**Kick-off: 2.5 in tie-rod air cylinder, 14 in stroke**

Builders of packing and assembly machines need a double-acting tie-rod air cylinder that bolts into existing NFPA mountings. It pushes and pulls a load that runs on its own guide.

**Duty**
- Bore 2.5 in, stroke at least 14 in.
- Moves 89 kg along the rod, in any direction, on 80 psi air, at 50 to 500 mm/s.
- Normal supply 100 psi, highest 250 psi. Starts unloaded at 8 psi.
- Filtered air without oil, 5 to 60 °C, indoors.
- Stray side force at the rod tip: 20 N.
- No hammering at either end of the stroke. A fitter must be able to adjust the stop with the cylinder in place on its machine.

**Interfaces**
- 3 in square ends; 460.4 mm between front and rear mounting faces.
- At each end, four 5/16-24 female threads on a 55.6 mm square, with nothing proud of the face around them.
- Locating diameters: 38.1 mm front, 28.6 mm rear.
- On one side, two pairs of 3/8-16 holes: 31.75 mm apart within a pair, 415.95 mm between pairs.
- Rod end with a 3/4-16 thread, 28.6 mm from tip to shoulder. The shoulder stands 25.4 mm ahead of the front mounting face when retracted.
- 3/8 NPT ports on a face next to the side holes, for 3/8 in tubing.

**Limits**
- At most 120 mm high with air fittings on, and 5 kg.

**Making it**

We are a pneumatic-cylinder maker. We expect 5,000 a year in this bore, all strokes together. Dedicated tooling must serve every stroke length, and assembly is by hand.

## Design

## What the air and the load ask

The bore gives π × 63.5²/4 = 3,167 mm².

| Case | Working | Force |
|---|---|---|
| Push, 80 psi | 5.52 bar × 316.7 N/bar | 1,750 N |
| Push, 250 psi | 17.2 × 316.7 | 5,450 N |
| Pull, 80 psi, 1 in rod | 5.52 × 266 | 1,470 N |
| Pull, 250 psi | 17.2 × 266 | 4,580 N |
| Lifting the load | 89 × 9.81 | 873 N |

Even pulling, 1.7 times the load's weight is available.

## Where the choices lie

| Choice | Taken | Alternative, and why it loses |
|---|---|---|
| Rod | 25.4 mm | 5/8 in: at 15.9 mm it cannot carry the 19.05 mm thread ahead of a shoulder |
| End stop | Air cushion with a needle | Rubber bumper: its rate is fixed, so a fitter cannot adjust it |
| Tube | Aluminium | Steel of the same section: 1.59 kg against 0.55 kg, taking the cylinder to about 5.2 kg |
| End threads | Sunk sleeve nuts | Plain nuts: they stand proud and offer no female thread |
| Rod seal housing | Separate gland | Seal loaded into the cover from inside: changing it means taking the cover off the tube |
| Piston fixing | Crimped rod end | Nut: serviceable, but needs a thread and a lock |

## Fitting 14 inches between fixed faces

From 460.4 mm, the gland plate takes 9.5 mm and the covers 33.0 and 26.9 mm. The tube is 390.9 mm long. Two 5 mm cover spigots and a 24.8 mm piston leave 356.1 mm of travel. Clamping shortens the tube by about 0.2 mm, so 355.9 mm remains against the 355.6 mm needed.

## Holding the stack shut

Four tie rods clamp gland, covers and tube. At 7 N m each pulls 7/(0.2 × 0.00794) = 4.4 kN, together 17.6 kN. That is three times the highest push.

- Tie rod thread: 4,410 N/37.4 mm² = 118 MPa.
- Under a nut head: 4,410/59 = 75 MPa.
- Tube end face: 17,600/333 = 53 MPa.
- Tube hoop stress, 2.5 mm wall: 1.72 × 63.5/5 = 22 MPa; at the cushion's peak of 40 bar, 51 MPa.

Aluminium expands more than the steel rods: the clamp gains about 9 kN at 60 °C and loses 3.5 kN at 5 °C. Hot, and with half the cushion's 9.6 kN added, a nut head bears on its seat with (17,600 + 9,000 + 4,800)/(4 × 59) = 133 MPa. A380 yields at about 160 MPa.

Each sleeve nut is threaded through. The tie rod takes the inner 10 mm, which leaves 8.5 mm for the customer's screw. The head lies 0.3 mm below the mounting face.

## Stopping 89 kg without a knock

A 31.5 mm spear on each side of the piston enters a floating lip seal in the cover and shuts the main exhaust for the last 17 mm. The trapped air escapes past a conical needle, which opens from nothing to 2.5 mm² in three turns.

The worst stop is at 250 psi with the load moving downwards: (5,450 + 873) × 0.017 + ½ × 91 × 0.5² = 119 J. Spread over 2,388 mm² × 17 mm, that is 29 bar on average. I estimate a peak of 35 to 40 bar, to be tested. At 40 bar the cushion pushes on the cover with 9.6 kN, still below the clamp force, which is about 14 kN at 5 °C. The spear clears its pocket by 0.75 mm a side, so the groove's flank backs the seal's whole heel.

On reversal the seal shifts 0.5 mm in its groove and lets air past its notched rim to the piston. The final stop is piston against cover.

The needles sit in the face opposite the side holes. In the side holes' own face one set-up would drill both, but a plate bolted there would cover the needles. The price is a second drilling set-up, and shallower coring around the needle in both covers.

## Guiding and sealing a long rod

A bronze bushing in the front cover and a split ring on the piston guide the rod. At full extension their centres are 57.6 mm apart and the tip is 418 mm from the bushing's centre. A side force at the tip therefore presses 7.3 times as hard on the piston ring: 20 N becomes 145 N. With the cylinder level, the 1.6 kg of rod ahead of the bushing adds 16 N × 203/57.6 = 56 N, so the ring carries about 200 N, or 0.53 MPa. The ring sits towards the rear of the piston to lengthen this span.

Taken as a free cantilever 406 mm long, the rod buckles at about 63 kN, against 5.45 kN of push.

Push passes through the front spear into the rod's shoulder: 5,450/157 mm² = 35 MPa. Pull reaches the crimped end through the rear spear: 4,580/92 = 50 MPa.

The piston seal is squeezed by only 0.5 mm, to start at low pressure. The rod seal is a U-cup with its lips inward, held by a plastic retainer behind the gland's lip.

## Materials and processes at 5,000 a year

Only the tube, tie rods and rod change with the stroke. Dies and moulds therefore serve the whole bore size.

| Piece | Count | Material | Process, and what it asks |
|---|---|---|---|
| Front and rear cover | 1 each | Aluminium A380 | Die-cast, machined, painted; cored from both faces, 1° draft on three sides |
| Tube | 1 | Aluminium 6063-T6 | Extruded and drawn, sawn, faced, hard anodised |
| Gland | 1 | Aluminium 6061-T6 | Square bar, turned and milled |
| Piston, 2 spears | 3 | Aluminium 6061-T6 | Turned, anodised |
| Piston rod | 1 | Steel C45 | Turned, milled, ground, hard chromed |
| Bushing | 1 | Phosphor bronze | Turned in one chucking |
| Tie rod | 4 | Steel C45 | Drawn wire, cut, threaded, zinc plated |
| Sleeve nut | 8 | Steel C10C | Cold formed, tapped, nickel plated |
| Cushion needle | 2 | Steel 11SMnPb30 | Turned, broached, nickel plated |
| Wear ring, seal retainer | 1 each | Acetal | Injection moulded |

Bought: nitrile seals and O-rings, retaining rings, labels and two push-in elbows.

## Air connections

Swivel elbows turn the 3/8 in tubing level, which keeps the height at 76.2 + 21.2 + 9 = 106.4 mm. Another make may stand up to 43 mm above the cover. Both elbows have brass bodies and are the 30 bar grade at 60 °C. The 20 bar grade would do for the supply, since 250 psi is 17.2 bar, but not for the front port: with the exhaust throttled and the load moving downwards, the air there reaches (5,450 + 873)/266 = 23.8 bar. The customer's tubing must bear that too. At 500 mm/s the air in a 6.35 mm tube bore moves at about 50 m/s. There are no cables.

The ports are tapped 3/8-18 NPT. Its taper wedges the threads together, where a straight thread would leave the sealing to the sealant alone. The 14.7 mm drill goes 18 mm deep, to give the taper tap's lead room. The model draws this thread plain, like all the others, at about its mean diameter of 16.8 mm.

## Putting it together, and opening it again

1. Slide front spear, O-ring, piston and rear spear onto the rod; crimp its end. Fit the piston seal and wear ring.
2. Press the bushing into the front cover. Fit needles, retaining rings, cushion seals and tube O-rings to both covers.
3. Load retainer, rod seal and O-ring into the gland from its back.
4. Grease the seals, bushing and tube; ease the piston into the tube; pass front cover and gland over the rod; add the rear cover.
5. Align both mounting sides on a flat plate, since the tie rods hold the covers only roughly in line. Insert the tie rods and tighten the nuts crosswise.
6. Fit the elbows, test for leaks, set the cushions and add the labels.

For a new rod seal, the front nuts come off and the gland slides over the rod end. This unclamps the whole stack, so it is a bench job. Piston and rod are replaced as one.

## Check against the brief

| Target | Verdict |
|---|---|
| Bore and stroke | Met at nominal sizes: 63.5 mm, 355.9 mm clamped; only 0.3 mm is left for tolerances, and those of tube, piston and spigots must be added up before release |
| 89 kg at 80 psi | Met for force: 1,470 N in the weaker direction against 873 N |
| 50 to 500 mm/s | To be tested with the customer's valve and tubing |
| 250 psi | Elbows are rated 30 bar, against 23.8 at the front port. The stress nearest to yield is under the nut heads: 133 of about 160 MPa. The bought seals' ratings must be confirmed, up to the cushion's peak; proof pressure to be tested |
| Start at 8 psi | To be tested; estimate 6 psi |
| 20 N side force | Bearing pressure is low: 0.53 MPa, where acetal bears some 10 MPa at rest; wear to be tested |
| No hammering | To be tested at full load and speed |
| Adjustable in place | Met, mounted by its ends or by its side: the needles face away from a plate on the side holes |
| Mounting interfaces | Met at nominal sizes: 460.4 mm over the faces, 415.95 and 31.75 mm between side holes, end threads on 55.6 mm, locating diameters 38.1 and 28.6 mm; clamping takes about 0.2 mm off both lengths, which a tube longer by as much would restore |
| Rod end | Met at nominal sizes: 3/4-16, 28.6 mm long, shoulder 25.4 mm ahead of the face, or 25.6 mm clamped |
| 3/8 NPT ports | Met: drilled and tapped to the NPT taper; leakage to be tested |
| Oil-free air, 5 to 60 °C | To be tested for seal life |
| 120 mm high | Met with the elbows as drawn: 106.4 mm; the make bought must stay within 43 mm above the cover |
| 5 kg | Met by estimate: 4.2 kg |
| Tooling for all strokes, hand assembly | Met: no die-cast or moulded piece changes with the stroke; only bushing and crimp need a press |

Two making risks remain. The front cover has a thick place beside its cushion pocket, so the first castings need checking for pores. The seal retainer's small gate must be proved in the first mouldings.

design.py (build123d, millimetres) builds the pieces and their assembly, and ends with product, the parts list, where each made piece names the folder of its shop programs. Its other words: bodies: what moves as one, the first standing still; joins: how the copies of a body hold; joints: a tree, each at 0 in the pose drawn; holds_by: the pair that keeps a setting, or hand, or load; flexible: thin and springy; stops: copies that meet at the end of a range; order: each copy with the way it comes from, and how far; show: about six seconds of the product at work; stands: false if it is held, hung or bolted down; mounted: what a wall, door or bench holds; set: formed after fitting; yearly: how many are made in a year; spec: the ratings, loads, sizes and flows of such a product; turn: leaves its place by turning; drives: what moves each axis; tools: tool points with their payload.

FILE: design.py
"""NFPA tie-rod air cylinder: 2.5 in bore, 14 in stroke, 1 in rod, air cushions at both ends."""

import math

from build123d import *


INCH = 25.4

# Main sizes
BORE = 2.5 * INCH
STROKE = 14 * INCH
STROKE_PLUS = 0.5  # the stroke's tolerance is all plus, and the tie rods shorten the tube
TRAVEL = STROKE + STROKE_PLUS
ROD_SIZE = 1 * INCH
SQUARE = 3 * INCH
BODY_L = 17.75 * INCH
FRONT_T = 1.3 * INCH
REAR_T = 1.06 * INCH
HALF = SQUARE / 2
LEAD = 0.5  # lead-in chamfer
EDGE = 0.3  # broken edge

# Settings
ROD_OUT = 14.5
ROD_CLOCK = -30
NEEDLE_OPEN = 1.0
FRONT_ELBOW_TURN = 42
REAR_ELBOW_TURN = 188

# Tube
TUBE_D = 68.5
TUBE_L = BODY_L - FRONT_T - REAR_T
TUBE_LEAD_L, TUBE_LEAD = 1.4, 0.6  # lead-in, wider than the free piston seal

# Static O-rings and their grooves
CORD = 1.5
GROOVE_W, GROOVE_DEEP = 2.15, 1.15
TUBE_GASKET_D = 61
PISTON_GASKET_D = 18
GLAND_GASKET_D = 33

# Tie rods and sleeve nuts: NFPA end mounting, 5/16-24 UNF on a 2.19 in square; at 7 N m they clamp with three times the push
TIE_SQUARE = 2.19 * INCH
TIE_D = 8
TIE_THREAD, TIE_PITCH = 7.94, 1.058
TIE_FRONT_THREAD_L = 37.5
TIE_REAR_THREAD_L = 12
TIE_ENGAGED = 10
TIE_HOLE = 8.8
NUT_L, NUT_D = 22, 10.8
NUT_HEAD_L, NUT_HEAD_D = 5.5, 14
NUT_SOCKET, NUT_SOCKET_L = 8, 3.5  # for a 5/16 in key
NUT_SUNK = 0.3
NUT_HOLE, NUT_SEAT_D = 11, 14.5
NUT_SEAT_L = NUT_HEAD_L + NUT_SUNK
NUT_HOLE_L = NUT_L + 1
FRONT_NUT_HOLE_L = NUT_HOLE_L + FRONT_T - REAR_T

# Covers: the outer face is z = 0, the port points to +Y
CORNER_R = 10
DRAFT = 1
CAST_STOCK = 0.5
LAND_D, LAND_H = 69.5, 0.8
SPIGOT_D, SPIGOT_H = BORE - 0.1, 5
RELIEF_D, RELIEF_H = 58.5, 0.5  # lets air onto the piston at the end of its stroke
GASKET_AT = 1.5  # from the tube's end
POCKET_D = 33
FRONT_FLOOR, REAR_FLOOR = 11, 5
CUSHION_GROOVE_D, CUSHION_GROOVE_W, CUSHION_LIP = 40.5, 6, 2
BOSS_D, BOSS_H = 1.125 * INCH, 0.125 * INCH
CORE_WALL, CORE_HUB_D, CORE_CORNER_D, CORE_R, CORE_DRAFT = 4, 41, 20, 2.2, 2  # coring
CORE_FLOOR_R = 1
SAVER_D, SAVER_SPAN, SAVERS = 4.6, 15.2, ((31.5, 7.2), (22.7, 11.8))  # cored between the side holes and beside the needle (place, floor)
MID_SAVER, MID_SAVER_FLOOR = 27.1, 7.2  # one more, between the side holes only
NEEDLE_CORE_L, NEEDLE_CORE_W, NEEDLE_CORE_X, NEEDLE_CORE_SPAN = 14, 5, 26.7, 29.4  # coring further out beside the needle
PORT_CORE_L, PORT_CORE_W, PORT_CORE_Y, PORT_CORE_SPAN = 18, 6, 24.7, 29.6  # coring beside the port
MOAT_INNER_D, MOAT_OUTER_D, MOAT_DEEP = 43.5, 58, 8.5  # coring in the spigot
WELL_ARC, WELL_FLOOR = 32, 5.3  # deeper over the needle
FRONT_CORES = {"free": 26.5, "port": 7, "side": 12}  # depths
REAR_CORES = {"free": 20.5, "port": 1.7, "side": 7.5}  # depths

# Ports: 3/8-18 NPT, the taper drawn plain at about its mean diameter
PORT_THREAD, PORT_PITCH, PORT_THREAD_L = 16.8, 1.411, 10
PORT_DRILL, PORT_DRILL_L = 14.7, 18  # deep enough for the taper tap's lead
PASSAGE_D = 12.5
FRONT_PORT, REAR_PORT = 0.75 * INCH, 0.52 * INCH

# Side mounting: NFPA MS4, 3/8-16 UNC
MOUNT_THREAD, MOUNT_PITCH, MOUNT_THREAD_L = 9.53, 1.588, 15.1
MOUNT_DRILL, MOUNT_DRILL_L = 8, 18.5
MOUNT_SPAN = 1.25 * INCH
FRONT_MOUNT, REAR_MOUNT = 20.6, 14.3

# Needle seats: depths from the cover's side
FRONT_NEEDLE, REAR_NEEDLE = 18.8, REAR_MOUNT
NEEDLE_MOUTH = 8
NEEDLE_BORE, NEEDLE_BORE_L = 7.5, 8.2  # stepped, so that the seal passes the retaining ring's groove untouched
NEEDLE_LEAD_ANGLE, NEEDLE_LEAD_R = 15, 1  # the seal's lead-in, ISO 3601-2
NEEDLE_THREAD, NEEDLE_PITCH, NEEDLE_TAP_L = 5, 0.5, 15.7  # M5 x 0.5
NEEDLE_DRILL, NEEDLE_SEAT = 4.5, 16.8
ORIFICE_D = 2.5
BYPASS_D, BYPASS_R = 2.5, 23.4
CLIP_GROOVE_D, CLIP_GROOVE_W, CLIP_AT = 8.4, 0.9, 1.1  # DIN 472, for a bore of 8
CLIP_T, CLIP_BAND, CLIP_GAP, CLIP_LUG_D, CLIP_EYE = 0.8, 1.1, 2.2, 1.9, 1
NEEDLE_MOUTH_L = CLIP_AT + CLIP_GROOVE_W
NEEDLE_LEAD_END = NEEDLE_MOUTH_L + (NEEDLE_MOUTH - NEEDLE_BORE) / 2 / math.tan(math.radians(NEEDLE_LEAD_ANGLE))

# Cushion needle: the top of its head is z = 0; seat and retaining ring bear finger torque, 0.35 N m
NEEDLE_TRAVEL = 1.5
NEEDLE_HEAD_D, NEEDLE_HEAD_L = NEEDLE_BORE - 0.1, 4.3
NEEDLE_SOCKET, NEEDLE_SOCKET_L = 2.55, 2.5  # for a 2.5 mm key, depth
NEEDLE_PILOT, NEEDLE_PILOT_L = 2.6, 3
NEEDLE_SEAL_D, NEEDLE_CORD = 5.5, 1
NEEDLE_GROOVE_D, NEEDLE_GROOVE_W, NEEDLE_GROOVE_AT = 5.9, 1.5, 1.8
NEEDLE_RELIEF_D, NEEDLE_RELIEF_W = 4.2, 1.1
NEEDLE_THREAD_END = 11.5
NEEDLE_STEM_D, NEEDLE_TIP_D, NEEDLE_CONE_L = 3.3, 1.7, 3.2
NEEDLE_SHUT = CLIP_AT + CLIP_T + NEEDLE_TRAVEL
NEEDLE_L = NEEDLE_SEAT - NEEDLE_SHUT + NEEDLE_CONE_L * (ORIFICE_D - NEEDLE_TIP_D) / (NEEDLE_STEM_D - NEEDLE_TIP_D)

# Bushing
BUSH_SEAT = 29
BUSH_PRESS, BUSH_SLIP = 0.08, 0.05
BUSH_BORE = ROD_SIZE + 0.07  # pressing closes it by 0.05
BUSH_NOSE_L = 13.8
BUSH_L = BUSH_NOSE_L + FRONT_FLOOR

# Gland: the face on the cover is z = 0; NFPA pilot for a 1 in rod
GLAND_SQUARE, GLAND_T, GLAND_CORNER = 75, 0.375 * INCH, 6
PILOT_D, GLAND_L, PILOT_CHAMFER = 1.5 * INCH, 0.875 * INCH, 1
GLAND_RECESS_D = GLAND_GASKET_D + 2 * CORD
SEAL_BORE = 1.25 * INCH
LIP_D, LIP_T = 29, 1.5  # bears the air's thrust on the rod seal

# The tie rods clamp gland, covers and tube as one stack; their stretch keeps the nuts locked
TIE_FROM = NUT_SUNK + NUT_L - TIE_ENGAGED - GLAND_T
TIE_L = BODY_L - GLAND_T - 2 * TIE_FROM

# Rod seal and its retainer
ROD_SEAL_L, ROD_SEAL_FLARE, ROD_SEAL_LIP, ROD_SEAL_VEE = 4.8, 0.3, 0.8, 2
RETAINER_BORE, RETAINER_PLAY, RETAINER_T = 25.9, 0.25, 1.6
RETAINER_D, RETAINER_L = SEAL_BORE - RETAINER_PLAY, RETAINER_T + LIP_T

# Piston, its rings and the cushion spears
PISTON_D = BORE - 0.8
PISTON_L = TUBE_L - TRAVEL - 2 * SPIGOT_H
PISTON_BORE = 18
PISTON_GROOVE_D, PISTON_GROOVE_W, PISTON_GROOVE_AT = 55, 3.15, 6.5
PISTON_SEAL_H, PISTON_SEAL_W, PISTON_SEAL_FOOT, PISTON_SEAL_CROWN = 4.75, 3, 1.4, 1.9
WEAR_D, WEAR_T, WEAR_W, WEAR_GAP, WEAR_AT = BORE - 0.35, 1.5, 6, 2, 15
WEAR_GROOVE_D, WEAR_GROOVE_W = WEAR_D - 2 * WEAR_T, WEAR_W + 0.3
WEAR_DRAFT = 0.5
SPEAR_GAP = 0.75  # to the pocket: narrow, so that the cushion seal is backed against the trapped air
SPEAR_D, SPEAR_L, SPEAR_NOSE_D, SPEAR_NOSE_L = POCKET_D - 2 * SPEAR_GAP, 24, 29, 3.5
CRIMP_D, CRIMP_L = 21, 1.5
CRIMP_HOLE_D, CRIMP_HOLE_L = 12, 3

# Cushion seal
CUSHION_D, CUSHION_W, CUSHION_HEEL_D, CUSHION_RIM_D, CUSHION_WEB = 39, 5.5, 33.5, 35.9, 2.4
CUSHION_LIP_D, CUSHION_LIP_AT, CUSHION_LIP_L, CUSHION_LIP_T = SPEAR_D - 0.6, 3.6, 4.6, 0.6
CUSHION_NOTCHES, CUSHION_NOTCH_W, CUSHION_NOTCH_H = 8, 7, 1.2

# Piston rod: its shoulder is z = 0; NFPA style 1 end, 3/4-16 UNF
ROD_D = ROD_SIZE - 0.08  # before chrome
ROD_THREAD, ROD_PITCH, ROD_END_L = 0.75 * INCH, 1.588, 1.125 * INCH
ROD_TIP_CHAMFER = 1.3
CENTRE_D, CENTRE_L = 5, 4.33  # 60 degree centre
NECK_D, NECK_L = 17, 6.4
CROSS_HOLE, CROSS_HOLE_AT = 3.2, 4.2
FLATS, FLATS_L = 0.875 * INCH, 0.5 * INCH
FLATS_RAMP = 30  # degrees
ROD_LEAD, ROD_LEAD_L = 0.8, 1.4
ROD_STANDOUT = 1.375 * INCH
ROD_L = ROD_STANDOUT + FRONT_T + SPIGOT_H + TRAVEL - SPEAR_L
STUB_D, STUB_L = PISTON_BORE - 0.04, PISTON_L + 2 * SPEAR_L

# Push-in elbow for 3/8 in tube: the cover's top is z = 0
ELBOW_ENGAGED = 6.5
ELBOW_HEX, ELBOW_HEX_AT, ELBOW_HEX_H = 17.5, 4, 6.3
ELBOW_SKIRT_D, ELBOW_SKIRT_H = 17, 3.7
ELBOW_KNEE_D, ELBOW_H = 14, 21.2
ELBOW_SOCKET_D, ELBOW_SOCKET_AT, ELBOW_SOCKET_END = 18, 4.5, 21
ELBOW_COLLAR_D, ELBOW_COLLAR_T, ELBOW_L = 17.5, 2.2, 24
ELBOW_SLEEVE_D, ELBOW_SLEEVE_L = 12, 7
ELBOW_BEAD_D, ELBOW_BEAD_L = 12.8, 1.2
ELBOW_WAY, HOSE_D, HOSE_BORE = 8, 9.6, 0.25 * INCH

# Labels: length along the tube, width round it, place
LABEL_T = 0.1
LABEL_L, LABEL_W, LABEL_AT = 37, 16, 194.5
STICKER_L, STICKER_W, STICKER_AT = 9, 26, 34
LABEL_CLOCK = 4

UP = (Align.CENTER, Align.CENTER, Align.MIN)


def half_section(*corners):
    """A half section about Z, from (diameter, z) corners."""
    with BuildSketch(Plane.XZ) as sketch:
        with BuildLine():
            Polyline(*[(d / 2, z) for d, z in corners], close=True)
        make_face()
    return sketch.sketch


def band(inner, outer, z, width):
    """The half section of a plain ring or groove."""
    return half_section((inner, z), (outer, z), (outer, z + width), (inner, z + width))


def rim(part, d, z):
    """The round edge about Z of that diameter, at that height."""
    circles = part.edges().filter_by(GeomType.CIRCLE)
    return [e for e in circles if abs(2 * e.radius - d) < 1e-3 and (e.arc_center - Vector(0, 0, z)).length < 1e-3]


def chamfered_hole(d, depth):
    CounterSinkHole(d / 2, d / 2 + LEAD, depth, counter_sink_angle=90)


def tie_pattern():
    return GridLocations(TIE_SQUARE, TIE_SQUARE, 2, 2)


def side_face(side, z):
    """The cover's mounting side, or with -side the needle's side opposite, looking outward."""
    return Plane((side * HALF, 0, z), x_dir=(0, 1, 0), z_dir=(side, 0, 0))


def core_outline(angle):
    """A cored pocket between hub, outer wall and two corner bosses with their ribs."""
    reach, rib = HALF - CORE_WALL, CORE_WALL / math.sqrt(2)
    with BuildSketch(Plane.XY.offset(-CAST_STOCK)) as sketch:
        Polygon((rib, 0), (reach, rib - reach), (reach, reach - rib), align=None, rotation=angle)
        Circle(CORE_HUB_D / 2, mode=Mode.SUBTRACT)
        with tie_pattern():
            Circle(CORE_CORNER_D / 2, mode=Mode.SUBTRACT)
        fillet(sketch.vertices(), CORE_R)
    return sketch.sketch


def core(outline, depth, way):
    """The room that a drafted core leaves, sunk along +Z (1) or -Z (-1)."""
    with BuildPart() as room:
        extrude(outline, amount=depth, dir=(0, 0, way), taper=CORE_DRAFT)
        fillet(room.edges().group_by(Axis.Z, reverse=way > 0)[0], CORE_FLOOR_R)
    return room.part


def spigot_core(thick):
    """The ring-shaped pocket in the spigot, where the bypass starts."""
    with BuildSketch(Plane.YX.offset(-thick - SPIGOT_H - CAST_STOCK)) as sketch:
        Circle(MOAT_OUTER_D / 2)
        Circle(MOAT_INNER_D / 2, mode=Mode.SUBTRACT)
    return core(sketch.sketch, MOAT_DEEP, -1)


def bypass_well(thick, side, needle):
    """Over the needle the spigot's pocket goes deeper."""
    mouth = thick + SPIGOT_H + CAST_STOCK
    arc = Edge.make_circle((MOAT_INNER_D + MOAT_OUTER_D) / 4, start_angle=90 - WELL_ARC / 2, end_angle=90 + WELL_ARC / 2)
    with BuildSketch(Plane.YX.offset(-mouth)) as sketch:
        SlotArc(arc, (MOAT_OUTER_D - MOAT_INNER_D) / 2, rotation=90 - 90 * side)
    return core(sketch.sketch, mouth - needle - WELL_FLOOR, -1)


def needle_bore():
    """The room behind the retaining ring: a cone with a rounded foot leads the needle's seal into its bore."""
    with BuildPart() as room:
        revolve(half_section((0, -NEEDLE_MOUTH_L), (NEEDLE_MOUTH, -NEEDLE_MOUTH_L), (NEEDLE_BORE, -NEEDLE_LEAD_END),
                             (NEEDLE_BORE, -NEEDLE_BORE_L), (0, -NEEDLE_BORE_L)))
        fillet(rim(room, NEEDLE_BORE, -NEEDLE_LEAD_END), NEEDLE_LEAD_R)
    return room.part


def cover_square(thick, side):
    """Drafted on three sides; the mounting side is parallel to the bore."""
    parting = Plane.XY.offset(thick - LAND_H).reverse()
    with BuildPart() as block:
        with BuildSketch(parting):
            Rectangle(SQUARE, SQUARE)
        extrude(amount=thick - LAND_H + CAST_STOCK)
        sides = block.faces().filter_by(Axis.Z, reverse=True).sort_by(Axis.X, reverse=side > 0)
        draft(sides[1:], parting, DRAFT)
        fillet(block.edges().filter_by(Plane.XY, reverse=True), CORNER_R)
    return block.part


def cover_block(thick, side, cores):
    """The cast surfaces of a cover: the square, cored from its outer face."""
    angles = {"free": (270,), "port": (90,), "side": (0, 180)}
    with BuildPart() as block:
        add(cover_square(thick, side))
        for where, depth in cores.items():
            for angle in angles[where]:
                add(core(core_outline(angle), depth, 1), mode=Mode.SUBTRACT)
        with BuildSketch(Plane.XY.offset(-CAST_STOCK), mode=Mode.PRIVATE) as beside_port:
            SlotOverall(PORT_CORE_L, PORT_CORE_W, rotation=90)
        slot = core(beside_port.sketch, cores["free"], 1)
        with Locations((0, PORT_CORE_Y)), GridLocations(PORT_CORE_SPAN, 0, 2, 1):
            add(slot, mode=Mode.SUBTRACT)
        with BuildSketch(Plane.XY.offset(-CAST_STOCK), mode=Mode.PRIVATE) as beside_needle:
            SlotOverall(NEEDLE_CORE_L, NEEDLE_CORE_W)
        needle_slot = core(beside_needle.sketch, cores["free"], 1)
        with Locations((-side * NEEDLE_CORE_X, 0)), GridLocations(0, NEEDLE_CORE_SPAN, 1, 2):
            add(needle_slot, mode=Mode.SUBTRACT)
        with BuildSketch(Plane.XY.offset(-CAST_STOCK), mode=Mode.PRIVATE) as between_holes:
            Circle(SAVER_D / 2)
        for x, floor in SAVERS:
            saver = core(between_holes.sketch, thick + CAST_STOCK - floor, 1)
            with GridLocations(2 * x, SAVER_SPAN, 2, 2):
                add(saver, mode=Mode.SUBTRACT)
        mid_saver = core(between_holes.sketch, thick + CAST_STOCK - MID_SAVER_FLOOR, 1)
        with Locations((side * MID_SAVER, 0)):
            add(mid_saver, mode=Mode.SUBTRACT)
    return block.part


def cover(thick, side, cores, floor, port, mount, needle):
    """What both covers share: spigot, cushion pocket, port, side holes and needle seat."""
    top = thick + SPIGOT_H
    with BuildPart() as part:
        add(cover_block(thick, side, cores))
        split(bisect_by=Plane.XY)
        revolve(band(0, LAND_D, thick - LAND_H, LAND_H))
        revolve(band(0, SPIGOT_D, thick, SPIGOT_H))
        revolve(band(BORE - 2 * GROOVE_DEEP, BORE, thick + GASKET_AT, GROOVE_W), mode=Mode.SUBTRACT)
        revolve(band(0, RELIEF_D, top - RELIEF_H, RELIEF_H), mode=Mode.SUBTRACT)
        add(spigot_core(thick), mode=Mode.SUBTRACT)
        add(bypass_well(thick, -side, needle), mode=Mode.SUBTRACT)
        # Cushion pocket, with the groove of the floating seal
        revolve(band(0, POCKET_D, floor, top - floor), mode=Mode.SUBTRACT)
        revolve(band(0, CUSHION_GROOVE_D, top - CUSHION_LIP - CUSHION_GROOVE_W, CUSHION_GROOVE_W), mode=Mode.SUBTRACT)
        chamfer(rim(part, SPIGOT_D, top) + rim(part, POCKET_D, top - RELIEF_H), LEAD)
        # Port
        with Locations(Plane((0, HALF, port), z_dir=(0, 1, 0))):
            chamfered_hole(PORT_THREAD, PORT_THREAD_L)
            Hole(PORT_DRILL / 2, PORT_DRILL_L)
            Hole(PASSAGE_D / 2, HALF)
        # Side mounting holes
        with Locations(side_face(side, mount)), GridLocations(MOUNT_SPAN, 0, 2, 1):
            chamfered_hole(MOUNT_THREAD, MOUNT_THREAD_L)
            Hole(MOUNT_DRILL / 2, MOUNT_DRILL_L)
        # Needle seat, opposite the side holes, and the bypass that reaches it from the piston's side
        with Locations(side_face(-side, needle)):
            chamfered_hole(NEEDLE_MOUTH, NEEDLE_MOUTH_L)
            add(needle_bore(), mode=Mode.SUBTRACT)
            Hole(NEEDLE_THREAD / 2, NEEDLE_TAP_L)
            Hole(NEEDLE_DRILL / 2, NEEDLE_SEAT)
            Hole(ORIFICE_D / 2, HALF)
        with Locations(side_face(-side, needle).offset(-NEEDLE_MOUTH_L)):
            Cylinder(CLIP_GROOVE_D / 2, CLIP_GROOVE_W, align=UP, mode=Mode.SUBTRACT)
        with Locations((-side * BYPASS_R, 0, top)):
            Hole(BYPASS_D / 2, top - needle)
        with tie_pattern():
            Hole(TIE_HOLE / 2)
    return part.part


def make_front_cover():
    with BuildPart() as part:
        add(cover(FRONT_T, -1, FRONT_CORES, FRONT_FLOOR, FRONT_PORT, FRONT_MOUNT, FRONT_NEEDLE))
        Hole(BUSH_SEAT / 2)
        chamfer(rim(part, BUSH_SEAT, 0), EDGE)
        with Locations(Plane.YX), tie_pattern():
            chamfered_hole(NUT_HOLE, FRONT_NUT_HOLE_L)
    return part.part


def make_rear_cover():
    with BuildPart() as part:
        add(cover(REAR_T, 1, REAR_CORES, REAR_FLOOR, REAR_PORT, REAR_MOUNT, REAR_NEEDLE))
        revolve(band(0, BOSS_D, -BOSS_H, BOSS_H))
        chamfer(rim(part, BOSS_D, -BOSS_H), LEAD)
        with Locations(Plane.YX), tie_pattern():
            chamfered_hole(NUT_SEAT_D, NUT_SEAT_L)
            Hole(NUT_HOLE / 2, NUT_HOLE_L)
    return part.part


def make_gland():
    with BuildPart() as part:
        with BuildSketch() as plate:
            Rectangle(GLAND_SQUARE, GLAND_SQUARE)
            chamfer(plate.vertices(), GLAND_CORNER)
        extrude(amount=GLAND_T)
        Cylinder(PILOT_D / 2, GLAND_L, align=UP)
        chamfer(rim(part, PILOT_D, GLAND_L), PILOT_CHAMFER)
        # One bore takes retainer, rod seal and the bushing's nose; the gasket lies at its mouth
        Hole(LIP_D / 2)
        Hole(SEAL_BORE / 2, GLAND_L - LIP_T)
        Hole(GLAND_RECESS_D / 2, GROOVE_DEEP)
        chamfer(rim(part, SEAL_BORE, GROOVE_DEEP), LEAD)
        chamfer(rim(part, LIP_D, GLAND_L), EDGE)
        with Locations((0, 0, GLAND_T)), tie_pattern():
            chamfered_hole(NUT_SEAT_D, NUT_SEAT_L)
            Hole(NUT_HOLE / 2)
    return part.part


def make_tube():
    with BuildPart() as part:
        revolve(band(BORE, TUBE_D, 0, TUBE_L))
        for end, way in ((0, 1), (TUBE_L, -1)):
            revolve(half_section((BORE, end), (BORE + 2 * TUBE_LEAD, end), (BORE, end + way * TUBE_LEAD_L)), mode=Mode.SUBTRACT)
            chamfer(rim(part, TUBE_D, end), EDGE)
    return part.part


def make_bushing():
    """Pressed into the cover up to its nose, which centres the gland."""
    nose, seat = SEAL_BORE - BUSH_SLIP, BUSH_SEAT + BUSH_PRESS
    with BuildPart() as part:
        Cylinder(seat / 2, BUSH_L, align=UP)
        Cylinder(nose / 2, BUSH_NOSE_L, align=UP)
        Hole(BUSH_BORE / 2)
        chamfer(rim(part, nose, 0) + rim(part, seat, BUSH_L) + rim(part, BUSH_BORE, 0) + rim(part, BUSH_BORE, BUSH_L), LEAD)
    return part.part


def make_piston_rod(crimped=True):
    end = ROD_L + STUB_L
    ramp = (ROD_D - FLATS / 2) / math.tan(math.radians(FLATS_RAMP))
    with BuildPart() as part:
        revolve(half_section((0, 0), (ROD_D - 2 * ROD_LEAD, 0), (ROD_D, ROD_LEAD_L), (ROD_D, ROD_L), (0, ROD_L)))
        # Threaded end on its neck
        revolve(band(0, NECK_D, -NECK_L, NECK_L))
        revolve(band(0, ROD_THREAD, -ROD_END_L, ROD_END_L - NECK_L))
        chamfer(rim(part, ROD_THREAD, -ROD_END_L), ROD_TIP_CHAMFER)
        revolve(half_section((0, -ROD_END_L), (CENTRE_D, -ROD_END_L), (0, CENTRE_L - ROD_END_L)), mode=Mode.SUBTRACT)
        with BuildSketch(Plane.YZ.rotated((0, 0, -ROD_CLOCK))):
            with Locations((0, -CROSS_HOLE_AT)):
                Circle(CROSS_HOLE / 2)
        extrude(amount=NECK_D, both=True, mode=Mode.SUBTRACT)
        # Spanner flats, which run out in ramps that the rod seal slides over
        with BuildSketch(Plane.YZ):
            Polygon((FLATS / 2, 0), (ROD_D, 0), (ROD_D, FLATS_L + ramp), (FLATS / 2, FLATS_L), align=None)
            mirror(about=Plane.YZ)
        extrude(amount=ROD_D, both=True, mode=Mode.SUBTRACT)
        # Stub for piston and spears; its hollow end is spread into the rear spear
        revolve(band(0, STUB_D, ROD_L, STUB_L))
        with Locations((0, 0, end)):
            Hole(CRIMP_HOLE_D / 2, CRIMP_HOLE_L)
        if crimped:
            mouth = math.sqrt(CRIMP_HOLE_D**2 + CRIMP_D**2 - STUB_D**2)
            revolve(half_section((STUB_D, end - CRIMP_L), (CRIMP_D, end), (STUB_D, end)))
            revolve(half_section((CRIMP_HOLE_D, end - CRIMP_L), (mouth, end), (CRIMP_HOLE_D, end)), mode=Mode.SUBTRACT)
        else:
            chamfer(rim(part, STUB_D, end), LEAD)
    return part.part


def make_piston():
    with BuildPart() as part:
        Cylinder(PISTON_D / 2, PISTON_L, align=UP)
        chamfer(part.edges().filter_by(GeomType.CIRCLE), LEAD)
        revolve(band(PISTON_GROOVE_D, BORE, PISTON_GROOVE_AT, PISTON_GROOVE_W), mode=Mode.SUBTRACT)
        revolve(band(WEAR_GROOVE_D, BORE, WEAR_AT, WEAR_GROOVE_W), mode=Mode.SUBTRACT)
        Hole(PISTON_BORE / 2)
        Hole(PISTON_BORE / 2 + GROOVE_DEEP, GROOVE_W)
        chamfer(rim(part, PISTON_BORE, PISTON_L) + rim(part, PISTON_BORE + 2 * GROOVE_DEEP, 0), EDGE)
    return part.part


def make_cushion_spear():
    with BuildPart() as part:
        revolve(half_section((0, 0), (SPEAR_D, 0), (SPEAR_D, SPEAR_L - SPEAR_NOSE_L), (SPEAR_NOSE_D, SPEAR_L), (0, SPEAR_L)))
        Hole(PISTON_BORE / 2)
        chamfer(rim(part, PISTON_BORE, SPEAR_L), CRIMP_L)
        chamfer(rim(part, PISTON_BORE, 0) + rim(part, SPEAR_D, 0), EDGE)
    return part.part


def make_wear_ring():
    lean = WEAR_W * math.tan(math.radians(WEAR_DRAFT))
    with BuildPart() as part:
        revolve(half_section((WEAR_GROOVE_D, 0), (WEAR_D, 0), (WEAR_D - lean, WEAR_W / 2), (WEAR_GROOVE_D + lean, WEAR_W / 2)))
        mirror(about=Plane.XY)
        with Locations((0, WEAR_D / 2)):
            Box(WEAR_GAP, 4 * WEAR_T, WEAR_W, mode=Mode.SUBTRACT)
    return part.part


def make_seal_retainer():
    with BuildPart() as part:
        Cylinder(RETAINER_D / 2, RETAINER_T, align=UP)
        Cylinder((LIP_D - RETAINER_PLAY) / 2, RETAINER_L, align=UP)
        Hole(RETAINER_BORE / 2)
        chamfer(rim(part, RETAINER_BORE, 0), EDGE)
    return part.part


def make_tie_rod():
    with BuildPart() as part:
        Cylinder(TIE_THREAD / 2, TIE_L, align=UP)
        revolve(band(0, TIE_D, TIE_FRONT_THREAD_L, TIE_L - TIE_FRONT_THREAD_L - TIE_REAR_THREAD_L))
        chamfer(rim(part, TIE_THREAD, 0) + rim(part, TIE_THREAD, TIE_L), LEAD)
    return part.part


def make_sleeve_nut():
    """Threaded right through: the tie rod takes the inner half, a mounting bracket the outer."""
    with BuildPart() as part:
        Cylinder(NUT_D / 2, NUT_L, align=UP)
        Cylinder(NUT_HEAD_D / 2, NUT_HEAD_L, align=UP)
        chamfer(rim(part, NUT_HEAD_D, 0) + rim(part, NUT_D, NUT_L), LEAD)
        with BuildSketch():
            RegularPolygon(NUT_SOCKET / 2, 6, major_radius=False)
        extrude(amount=NUT_SOCKET_L, mode=Mode.SUBTRACT)
        Hole(TIE_THREAD / 2)
    return part.part


def make_cushion_needle():
    cone = NEEDLE_L - NEEDLE_CONE_L
    with BuildPart() as part:
        Cylinder(NEEDLE_HEAD_D / 2, NEEDLE_HEAD_L, align=UP)
        Cylinder(NEEDLE_THREAD / 2, NEEDLE_THREAD_END, align=UP)
        revolve(half_section((0, 0), (NEEDLE_STEM_D, 0), (NEEDLE_STEM_D, cone), (NEEDLE_TIP_D, NEEDLE_L), (0, NEEDLE_L)))
        chamfer(rim(part, NEEDLE_HEAD_D, NEEDLE_HEAD_L) + rim(part, NEEDLE_THREAD, NEEDLE_THREAD_END), EDGE)
        revolve(band(NEEDLE_GROOVE_D, NEEDLE_BORE, NEEDLE_GROOVE_AT, NEEDLE_GROOVE_W), mode=Mode.SUBTRACT)
        revolve(band(NEEDLE_RELIEF_D, NEEDLE_BORE, NEEDLE_HEAD_L, NEEDLE_RELIEF_W), mode=Mode.SUBTRACT)
        with BuildSketch():
            RegularPolygon(NEEDLE_SOCKET / 2, 6, major_radius=False)
        extrude(amount=NEEDLE_SOCKET_L, mode=Mode.SUBTRACT)
        Hole(NEEDLE_PILOT / 2, NEEDLE_PILOT_L)
    return part.part


def make_retaining_ring():
    lug_r = (NEEDLE_MOUTH - CLIP_LUG_D) / 2
    lug_x = (CLIP_GAP + CLIP_LUG_D) / 2
    with BuildPart() as part:
        with BuildSketch():
            Circle(CLIP_GROOVE_D / 2)
            Circle(CLIP_GROOVE_D / 2 - CLIP_BAND, mode=Mode.SUBTRACT)
            Rectangle(2 * lug_x, CLIP_GROOVE_D, align=(Align.CENTER, Align.MIN), mode=Mode.SUBTRACT)
            with Locations((0, math.sqrt(lug_r**2 - lug_x**2))), GridLocations(2 * lug_x, 0, 2, 1):
                Circle(CLIP_LUG_D / 2)
                Circle(CLIP_EYE / 2, mode=Mode.SUBTRACT)
        extrude(amount=CLIP_T)
    return part.part


def make_o_ring(bore, cord=CORD):
    with BuildPart() as part:
        Torus((bore + cord) / 2, cord / 2)
    return part.part


def make_rod_seal():
    """U-cup, its lips drawn free; the heel is z = 0."""
    inner, outer = ROD_SIZE - 2 * ROD_SEAL_FLARE, SEAL_BORE + 2 * ROD_SEAL_FLARE
    root = ROD_SEAL_L - ROD_SEAL_VEE
    with BuildPart() as part:
        revolve(half_section((ROD_SIZE, 0), (SEAL_BORE, 0), (SEAL_BORE, root), (outer, ROD_SEAL_L), (inner, ROD_SEAL_L), (ROD_SIZE, root)))
        vee = half_section((inner + 2 * ROD_SEAL_LIP, ROD_SEAL_L), ((inner + outer) / 2, root), (outer - 2 * ROD_SEAL_LIP, ROD_SEAL_L))
        revolve(vee, mode=Mode.SUBTRACT)
    return part.part


def make_piston_seal():
    """A narrow round crown on a wider foot, drawn free."""
    with BuildPart() as part:
        with BuildSketch(Plane.XZ):
            with Locations((PISTON_GROOVE_D / 2, 0)):
                Rectangle(PISTON_SEAL_FOOT, PISTON_SEAL_W, align=(Align.MIN, Align.CENTER))
            with Locations(((PISTON_GROOVE_D + PISTON_SEAL_H) / 2, 0)):
                SlotOverall(PISTON_SEAL_H, PISTON_SEAL_CROWN)
        revolve()
    return part.part


def make_cushion_seal():
    """Its flat back, z = 0, shuts the exhaust; the notched rim lets incoming air by."""
    lip = 2 * CUSHION_LIP_T
    with BuildPart() as part:
        revolve(band(CUSHION_HEEL_D, CUSHION_D, 0, CUSHION_WEB))
        revolve(band(CUSHION_RIM_D, CUSHION_D, 0, CUSHION_W))
        with Locations((0, 0, CUSHION_W - CUSHION_NOTCH_H)), PolarLocations(CUSHION_D / 2, CUSHION_NOTCHES):
            Box(CUSHION_NOTCH_W, CUSHION_NOTCH_W, CUSHION_NOTCH_H, align=UP, mode=Mode.SUBTRACT)
        revolve(half_section((CUSHION_HEEL_D, 0), (CUSHION_HEEL_D + lip, CUSHION_WEB), (CUSHION_LIP_D + 2 * lip, CUSHION_LIP_L),
                             (CUSHION_LIP_D + lip, CUSHION_LIP_L), (CUSHION_LIP_D, CUSHION_LIP_AT)))
    return part.part


def make_elbow_base():
    top = ELBOW_HEX_AT + ELBOW_HEX_H
    corners = ELBOW_HEX / math.cos(math.radians(30))
    with BuildPart() as part:
        with BuildSketch(Plane.XY.offset(ELBOW_HEX_AT)):
            RegularPolygon(ELBOW_HEX / 2, 6, major_radius=False)
        extrude(amount=ELBOW_HEX_H)
        revolve(half_section((0, ELBOW_HEX_AT), (ELBOW_SKIRT_D, ELBOW_HEX_AT), (corners + LEAD, ELBOW_HEX_AT + 2 * LEAD),
                             (corners + LEAD, top - 2 * LEAD), (ELBOW_SKIRT_D, top), (0, top)), mode=Mode.INTERSECT)
        revolve(band(0, PORT_THREAD, -ELBOW_ENGAGED, ELBOW_ENGAGED + ELBOW_HEX_AT))
        with Locations((0, 0, top)):
            CounterBoreHole(ELBOW_WAY / 2, ELBOW_SLEEVE_D / 2, ELBOW_SLEEVE_L)
    return part.part


def make_elbow_body():
    foot = ELBOW_HEX_AT + ELBOW_HEX_H
    outlet = Plane((0, 0, ELBOW_H), x_dir=(0, 0, -1), z_dir=(1, 0, 0))
    with BuildPart() as part:
        revolve(band(0, ELBOW_KNEE_D, foot, ELBOW_H - foot))
        with BuildSketch(Plane.XY.offset(ELBOW_H)):
            Circle(ELBOW_KNEE_D / 2)
            Rectangle(ELBOW_KNEE_D, ELBOW_KNEE_D, align=(Align.MIN, Align.CENTER), mode=Mode.SUBTRACT)
        revolve(axis=Axis((0, 0, ELBOW_H), (0, 1, 0)), revolution_arc=90)
        with Locations(outlet):
            Cylinder(ELBOW_KNEE_D / 2, ELBOW_SOCKET_AT, align=UP)
        with Locations(outlet.offset(ELBOW_SOCKET_AT)):
            Cylinder(ELBOW_SOCKET_D / 2, ELBOW_SOCKET_END - ELBOW_SOCKET_AT, align=UP)
        revolve(band(0, ELBOW_SKIRT_D, foot, ELBOW_SKIRT_H))
        revolve(band(0, ELBOW_SLEEVE_D, foot - ELBOW_SLEEVE_L, ELBOW_SLEEVE_L))
        # Air way, tube socket and the release collar's seat
        Hole(ELBOW_WAY / 2, ELBOW_H)
        with Locations(outlet.offset(ELBOW_SOCKET_END)):
            CounterBoreHole(HOSE_D / 2, ELBOW_SLEEVE_D / 2, ELBOW_SLEEVE_L, ELBOW_SOCKET_END + ELBOW_WAY / 4)
        with Locations(outlet.offset(ELBOW_SOCKET_END - ELBOW_SLEEVE_L)):
            Cylinder(ELBOW_BEAD_D / 2, ELBOW_BEAD_L, align=UP, mode=Mode.SUBTRACT)
    return part.part


def make_elbow_collar():
    with BuildPart() as part:
        revolve(band(HOSE_D, ELBOW_COLLAR_D, ELBOW_L - ELBOW_COLLAR_T, ELBOW_COLLAR_T))
        revolve(band(HOSE_D, ELBOW_SLEEVE_D, ELBOW_SOCKET_END - ELBOW_SLEEVE_L, ELBOW_SLEEVE_L + ELBOW_L - ELBOW_SOCKET_END))
        revolve(band(HOSE_D, ELBOW_BEAD_D, ELBOW_SOCKET_END - ELBOW_SLEEVE_L, ELBOW_BEAD_L))
        fillet(rim(part, ELBOW_COLLAR_D, ELBOW_L), 2 * LEAD)
        chamfer(rim(part, HOSE_D, ELBOW_L), LEAD)
    return part.part


def make_label(length, width):
    with BuildPart() as part:
        with BuildSketch():
            Circle(TUBE_D / 2 + LABEL_T)
            Circle(TUBE_D / 2, mode=Mode.SUBTRACT)
            Rectangle(width, TUBE_D, align=(Align.CENTER, Align.MIN), mode=Mode.INTERSECT)
        extrude(amount=length)
    return part.part


def on_axis(x, way=1):
    """A place on the cylinder's centre line: Z to the rear (1) or to the rod's end (-1), Y up."""
    return Plane((x, 0, HALF), x_dir=(0, way, 0), z_dir=(way, 0, 0)).location


def in_side(x, depth):
    """A place in a cover's needle side, Z inward."""
    return Plane((x, HALF - depth, HALF), x_dir=(1, 0, 0), z_dir=(0, -1, 0)).location

# Places along the cylinder, from the front cover's outer face
SHOULDER_X = -ROD_STANDOUT - ROD_OUT
PISTON_X = SHOULDER_X + ROD_L + SPEAR_L
TUBE_ENDS = ((FRONT_T, 1), (BODY_L - REAR_T, -1))
NUT_ENDS = ((NUT_SUNK - GLAND_T, 1), (BODY_L - NUT_SUNK, -1))
NEEDLE_X = (FRONT_NEEDLE, BODY_L - REAR_NEEDLE)
NEEDLE_DEPTH = NEEDLE_SHUT - NEEDLE_OPEN
PORT_X = (FRONT_PORT, BODY_L - REAR_PORT)

if __name__ == "__main__":
    tie_rod, nut, spear, needle = make_tie_rod(), make_sleeve_nut(), make_cushion_spear(), make_cushion_needle()
    tube_gasket, needle_seal = make_o_ring(TUBE_GASKET_D), make_o_ring(NEEDLE_SEAL_D, NEEDLE_CORD)
    cushion_seal, clip = make_cushion_seal(), make_retaining_ring()
    elbow_base, elbow_body, elbow_collar = make_elbow_base(), make_elbow_body(), make_elbow_collar()
    elbows = [Location((x, 0, SQUARE), (0, 0, turn)) for x, turn in zip(PORT_X, (FRONT_ELBOW_TURN, REAR_ELBOW_TURN))]
    corners = tie_pattern().locations
    assembly = Compound(children=[
        on_axis(FRONT_T) * make_tube(),  # Tube-1
        on_axis(0) * make_front_cover(),  # Front cover-1
        on_axis(BODY_L, -1) * make_rear_cover(),  # Rear cover-1
        on_axis(0, -1) * make_gland(),  # Gland-1
        on_axis(-BUSH_NOSE_L) * make_bushing(),  # Bushing-1
        on_axis(-GROOVE_DEEP / 2) * make_o_ring(GLAND_GASKET_D),  # Gland gasket-1
        on_axis(RETAINER_L - GLAND_L) * make_rod_seal(),  # Rod seal-1
        on_axis(RETAINER_L - GLAND_L, -1) * make_seal_retainer(),  # Seal retainer-1
        *[on_axis(x, way) * Pos(Z=GASKET_AT + GROOVE_W / 2) * tube_gasket for x, way in TUBE_ENDS],  # Tube gasket
        *[on_axis(x, way) * Pos(Z=SPIGOT_H - CUSHION_LIP - CUSHION_GROOVE_W) * cushion_seal for x, way in TUBE_ENDS],  # Cushion seal
        *[on_axis(TIE_FROM) * corner * tie_rod for corner in corners],  # Tie rod
        *[on_axis(x, way) * corner * nut for x, way in NUT_ENDS for corner in corners],  # Sleeve nut
        *[in_side(x, NEEDLE_DEPTH) * needle for x in NEEDLE_X],  # Cushion needle
        *[in_side(x, NEEDLE_DEPTH + NEEDLE_GROOVE_AT + NEEDLE_GROOVE_W / 2) * needle_seal for x in NEEDLE_X],  # Needle seal
        *[in_side(x, CLIP_AT) * clip for x in NEEDLE_X],  # Retaining ring
        on_axis(SHOULDER_X) * Rot(Z=ROD_CLOCK) * make_piston_rod(),  # Piston rod-1
        on_axis(PISTON_X) * make_piston(),  # Piston-1
        on_axis(PISTON_X, -1) * spear,  # Cushion spear-1
        on_axis(PISTON_X + PISTON_L) * spear,  # Cushion spear-2
        on_axis(PISTON_X + GROOVE_W / 2) * make_o_ring(PISTON_GASKET_D),  # Piston gasket-1
        on_axis(PISTON_X + PISTON_GROOVE_AT + PISTON_GROOVE_W / 2) * make_piston_seal(),  # Piston seal-1
        on_axis(PISTON_X + WEAR_AT + WEAR_GROOVE_W / 2) * make_wear_ring(),  # Wear ring-1
        *[place * elbow_base for place in elbows],  # Elbow base
        *[place * elbow_body for place in elbows],  # Elbow body
        *[place * Location((0, 0, ELBOW_H), (0, 90, 0)) * elbow_collar for place in elbows],  # Elbow collar
        on_axis(LABEL_AT) * Rot(Z=LABEL_CLOCK) * make_label(LABEL_L, LABEL_W),  # Rating label-1
        on_axis(STICKER_AT) * Rot(Z=LABEL_CLOCK) * make_label(STICKER_L, STICKER_W),  # Lot label-1
    ])

RATED_BAR, MOST_BAR = 6.9, 17.2  # 100 and 250 psi
PUSH_PER_BAR = math.pi * BORE**2 / 40
PULL_PER_BAR = PUSH_PER_BAR - math.pi * ROD_SIZE**2 / 40
ELBOW = "push-in swivel elbow fitting, brass body, 3/8 in tube x 3/8 NPT, rated 30 bar at 60 C, with thread sealant"
FRONT, REAR, SIDE, TOP = [-1, 0, 0], [1, 0, 0], [0, 1, 0], [0, 0, 1]  # SIDE is the needles'
ROD_TIP = [SHOULDER_X - ROD_END_L, 0, HALF]
STROKE_RANGE = [-ROD_OUT, TRAVEL - ROD_OUT]
NEEDLE_RANGE = [-360 * NEEDLE_OPEN / NEEDLE_PITCH, 360 * (NEEDLE_TRAVEL - NEEDLE_OPEN) / NEEDLE_PITCH]
ENDS = ((1, "front", "Front cover-1"), (2, "rear", "Rear cover-1"))


def cover_steps(n, inner):
    """Needle, retaining ring and seals go into a cover before it meets the tube."""
    return [
        {"put": [f"@needle {n}"], "from": SIDE, "travel": 25},
        {"put": [f"Retaining ring-{n}"], "from": SIDE, "travel": 10},
        {"put": [f"Cushion seal-{n}"], "from": inner, "travel": 15},
        {"put": [f"Tube gasket-{n}"], "from": inner, "travel": 15},
    ]


product = {
    "name": "Tie-rod air cylinder, 2.5 in bore x 14 in stroke",
    "yearly": 5000,  # estimate: this bore, all strokes together
    "pieces": {
        "Tube": {"folder": "tube", "material": "aluminium 6063-T6", "finish": "anodised aluminium"},
        "Front cover": {"folder": "front_cover", "material": "aluminium A380", "finish": "#a4a4a6 paint", "threads": [
            {"male": False, "d": NEEDLE_THREAD, "pitch": NEEDLE_PITCH,
             "from": [HALF - NEEDLE_BORE_L, 0, FRONT_NEEDLE], "to": [HALF - NEEDLE_TAP_L, 0, FRONT_NEEDLE]}]},
        "Rear cover": {"folder": "rear_cover", "material": "aluminium A380", "finish": "#a4a4a6 paint", "threads": [
            {"male": False, "d": NEEDLE_THREAD, "pitch": NEEDLE_PITCH,
             "from": [NEEDLE_BORE_L - HALF, 0, REAR_NEEDLE], "to": [NEEDLE_TAP_L - HALF, 0, REAR_NEEDLE]}]},
        "Gland": {"folder": "gland", "material": "aluminium 6061-T6", "finish": "aluminium"},
        "Bushing": {"folder": "bushing", "material": "phosphor bronze", "finish": "bronze"},  # a cast bearing bronze
        "Seal retainer": {"folder": "seal_retainer", "material": "acetal (POM)", "finish": "black plastic"},
        "Tie rod": {"folder": "tie_rod", "material": "steel C45", "finish": "zinc steel", "threads": [
            {"male": True, "d": TIE_THREAD, "pitch": TIE_PITCH, "from": [0, 0, 0], "to": [0, 0, TIE_FRONT_THREAD_L]},
            {"male": True, "d": TIE_THREAD, "pitch": TIE_PITCH, "from": [0, 0, TIE_L], "to": [0, 0, TIE_L - TIE_REAR_THREAD_L]}]},
        "Sleeve nut": {"folder": "sleeve_nut", "material": "cold-heading steel C10C", "finish": "nickel", "threads": [
            {"male": False, "d": TIE_THREAD, "pitch": TIE_PITCH, "from": [0, 0, NUT_L], "to": [0, 0, NUT_SOCKET_L]}]},
        "Cushion needle": {"folder": "cushion_needle", "material": "free-cutting steel 11SMnPb30", "finish": "nickel", "threads": [
            {"male": True, "d": NEEDLE_THREAD, "pitch": NEEDLE_PITCH,
             "from": [0, 0, NEEDLE_THREAD_END], "to": [0, 0, NEEDLE_HEAD_L + NEEDLE_RELIEF_W]}]},
        "Piston rod": {"folder": "piston_rod", "material": "steel C45", "finish": "chrome", "set": True},
        "Piston": {"folder": "piston", "material": "aluminium 6061-T6", "finish": "anodised aluminium"},
        "Cushion spear": {"folder": "cushion_spear", "material": "aluminium 6061-T6", "finish": "anodised aluminium"},
        "Wear ring": {"folder": "wear_ring", "material": "acetal (POM)", "finish": "white plastic", "flexible": True},
        "Rod seal": {"bought": "U-cup rod seal 1 x 1-1/4 x 3/16 in, NBR", "material": "rubber NBR", "finish": "black rubber"},
        "Piston seal": {"bought": f"double-acting pneumatic piston seal 63.5 x 55 x 3, free section {PISTON_SEAL_H}, NBR",
                        "material": "rubber NBR", "finish": "black rubber"},
        "Cushion seal": {"bought": "floating cushion lip seal 31.5 x 39 x 5.5, NBR", "material": "rubber NBR", "finish": "black rubber"},
        "Tube gasket": {"bought": f"ORING {TUBE_GASKET_D}x{CORD}", "material": "rubber NBR"},
        "Gland gasket": {"bought": f"ORING {GLAND_GASKET_D}x{CORD}", "material": "rubber NBR"},
        "Piston gasket": {"bought": f"ORING {PISTON_GASKET_D}x{CORD}", "material": "rubber NBR"},
        "Needle seal": {"bought": f"ORING {NEEDLE_SEAL_D}x{NEEDLE_CORD}", "material": "rubber NBR"},
        "Retaining ring": {"bought": "internal circlip DIN 472 8 x 0.8", "material": "spring steel", "finish": "steel", "flexible": True},
        "Elbow base": {"bought": ELBOW, "material": "brass C360", "finish": "nickel", "grams": 22, "threads": [
            {"male": True, "d": PORT_THREAD, "pitch": PORT_PITCH, "from": [0, 0, ELBOW_HEX_AT], "to": [0, 0, -ELBOW_ENGAGED]}]},
        "Elbow body": {"bought": ELBOW, "material": "brass C360", "finish": "nickel", "grams": 41},
        "Elbow collar": {"bought": ELBOW, "material": "acetal (POM)", "finish": "#e03c14 plastic", "grams": 1},
        "Rating label": {"bought": f"self-adhesive polyester label {LABEL_L} x {LABEL_W}", "material": "PET", "finish": "#dcd8dc plastic"},
        "Lot label": {"bought": f"self-adhesive polyester label {STICKER_W} x {STICKER_L}", "material": "PET", "finish": "#dcd8dc plastic"},
    },
    "bodies": {
        "barrel": ["Tube-1"],
        "rod": ["Piston rod-1", "Piston-1", "Cushion spear-1", "Cushion spear-2", "Piston gasket-1", "Piston seal-1", "Wear ring-1"],
        **{f"{end} needle": [f"Cushion needle-{n}", f"Needle seal-{n}"] for n, end, _ in ENDS},
        **{f"{end} elbow": [f"Elbow body-{n}", f"Elbow collar-{n}"] for n, end, _ in ENDS},
    },
    "joins": [
        ["Bushing-1", "Front cover-1", "press"],
        ["Piston rod-1", "Cushion spear-2", "stake"],  # the hollow end is crimped outward
        *[[f"Elbow collar-{n}", f"Elbow body-{n}", "snap"] for n in (1, 2)],
        ["Rating label-1", "Tube-1", "glue"],
        ["Lot label-1", "Tube-1", "glue"],
    ],
    "joints": [
        {"name": "stroke", "type": "turn-slide", "on": "barrel", "moves": "rod", "at": [0, 0, HALF], "axis": FRONT,
         "range": {"slide": STROKE_RANGE, "turn": [-180, 180]}},  # the rod spins without end and undriven; one turn here
        *[{"name": f"{end} cushion", "type": "screw", "on": "barrel", "moves": f"{end} needle", "at": [x, HALF - NEEDLE_BORE_L, HALF], "axis": SIDE,
           "pitch": NEEDLE_PITCH, "range": NEEDLE_RANGE, "holds_by": [f"Needle seal-{n}", housing]} for (n, end, housing), x in zip(ENDS, NEEDLE_X)],
        *[{"name": f"{end} swivel", "type": "hinge", "on": "barrel", "moves": f"{end} elbow", "at": [x, 0, SQUARE + ELBOW_HEX_AT], "axis": TOP,
           "holds_by": [f"Elbow base-{n}", f"Elbow body-{n}"]} for (n, end, _), x in zip(ENDS, PORT_X)],  # held by the fitting's own O-ring
    ],
    "stops": [
        {"joint": "stroke.slide", "at": STROKE_RANGE[0], "between": ["Piston-1", "Rear cover-1"]},
        {"joint": "stroke.slide", "at": STROKE_RANGE[1], "between": ["Piston-1", "Front cover-1"]},
        *[{"joint": f"{end} cushion", "at": NEEDLE_RANGE[0], "between": [f"Cushion needle-{n}", housing]} for n, end, housing in ENDS],
        *[{"joint": f"{end} cushion", "at": NEEDLE_RANGE[1], "between": [f"Cushion needle-{n}", f"Retaining ring-{n}"]} for n, end, _ in ENDS],
    ],
    "drives": [{"joint": "stroke.slide", "by": ["Tube-1", "Piston-1"], "rated": round(RATED_BAR * PUSH_PER_BAR),
                "peak": round(MOST_BAR * PUSH_PER_BAR), "speed": 500, "brake": False}],  # the push; the pull is 16% less
    "tools": [{"on": "Piston rod-1", "at": ROD_TIP, "payload_kg": 89}],  # a guided load along the rod: half the push at 80 psi
    "order": [
        {"group": "piston and rod", "steps": [
            {"put": ["Piston rod-1"]},
            {"put": ["Cushion spear-1"], "from": REAR, "travel": 80},
            {"put": ["Piston gasket-1"], "from": REAR, "travel": 60},
            {"put": ["Piston-1"], "from": REAR, "travel": 60},
            {"put": ["Cushion spear-2"], "from": REAR, "travel": 30},
            {"put": ["Piston seal-1"], "from": REAR, "travel": 50},
            {"put": ["Wear ring-1"], "from": REAR, "travel": 50}]},
        *[{"group": f"needle {n}", "steps": [
            {"put": [f"Cushion needle-{n}"]},
            {"put": [f"Needle seal-{n}"], "from": SIDE, "travel": 10}]} for n in (1, 2)],
        {"group": "front cover", "steps": [
            {"put": ["Front cover-1"]},
            {"put": ["Bushing-1"], "from": FRONT, "travel": 20},
            *cover_steps(1, REAR)]},
        {"group": "rear cover", "steps": [{"put": ["Rear cover-1"]}, *cover_steps(2, FRONT)]},
        {"group": "gland", "steps": [
            {"put": ["Gland-1"]},
            {"put": ["Seal retainer-1"], "from": REAR, "travel": 30},
            {"put": ["Rod seal-1"], "from": REAR, "travel": 30},
            {"put": ["Gland gasket-1"], "from": REAR, "travel": 10}]},
        {"put": ["Tube-1"]},
        {"put": ["@piston and rod"], "from": FRONT, "travel": 420},
        {"put": ["@front cover"], "from": FRONT, "travel": 130},
        {"put": ["@gland"], "from": FRONT, "travel": 90},
        {"put": ["@rear cover"], "from": REAR, "travel": 30},
        {"put": [f"Tie rod-{n}" for n in range(1, 5)], "from": REAR, "travel": 460},
        {"put": [f"Sleeve nut-{n}" for n in range(5, 9)], "from": REAR, "travel": 30},
        {"put": [f"Sleeve nut-{n}" for n in range(1, 5)], "from": FRONT, "travel": 100},
        *[{"put": [f"Elbow base-{n}", f"Elbow body-{n}", f"Elbow collar-{n}"], "from": TOP, "travel": 20} for n in (1, 2)],
        {"put": ["Rating label-1"], "from": TOP, "travel": 20},
        {"put": ["Lot label-1"], "from": TOP, "travel": 8},
    ],
    "show": [
        {"move": {"stroke.slide": STROKE_RANGE[0]}, "seconds": 0.4},
        *[{"move": {"stroke.slide": end}, "seconds": 1.3} for end in STROKE_RANGE[::-1] * 2],
        {"move": {"stroke.slide": 0}, "seconds": 0.4},
    ],
    "stands": False,
    "mounted": ["Front cover-1", "Rear cover-1"],  # at work it is bolted to its machine by the four side holes
    "spec": {
        "grams": 4200,
        "size": [532, SQUARE, None],
        # The ports are NPT taper threads, drawn plain like every other thread
        "mates": [["Front cover-1", "NPT 3/8"], ["Rear cover-1", "NPT 3/8"], ["Front cover-1", "3/8-16"], ["Rear cover-1", "3/8-16"],
                  ["Piston rod-1", "3/4-16"], ["Sleeve nut-1", "5/16-24"]],
        "loads": [{"in": "Tube-1", "bar": MOST_BAR},
                  {"on": "Piston rod-1", "newtons": round(MOST_BAR * PUSH_PER_BAR), "way": REAR, "at": ROD_TIP},
                  {"on": "Piston rod-1", "newtons": round(MOST_BAR * PULL_PER_BAR), "way": FRONT, "at": ROD_TIP}],
        "flows": [
            # The front chamber lies open to its port; the rear one, with its spear in the seal, vents past the needle
            {"of": "air", "bar": MOST_BAR, "in": [PORT_X[0], 0, SQUARE + ELBOW_H], "out": [BODY_L / 2, 0, HALF + BYPASS_R], "bore": HOSE_BORE},
            {"of": "air", "bar": MOST_BAR, "in": [PISTON_X + PISTON_L + ROD_OUT / 2, 0, HALF + BYPASS_R], "out": [PORT_X[1], 0, SQUARE + ELBOW_H],
             "open": {"rear cushion": NEEDLE_RANGE[1]}, "shut": {"rear cushion": NEEDLE_RANGE[0]}},
        ],
    },
}
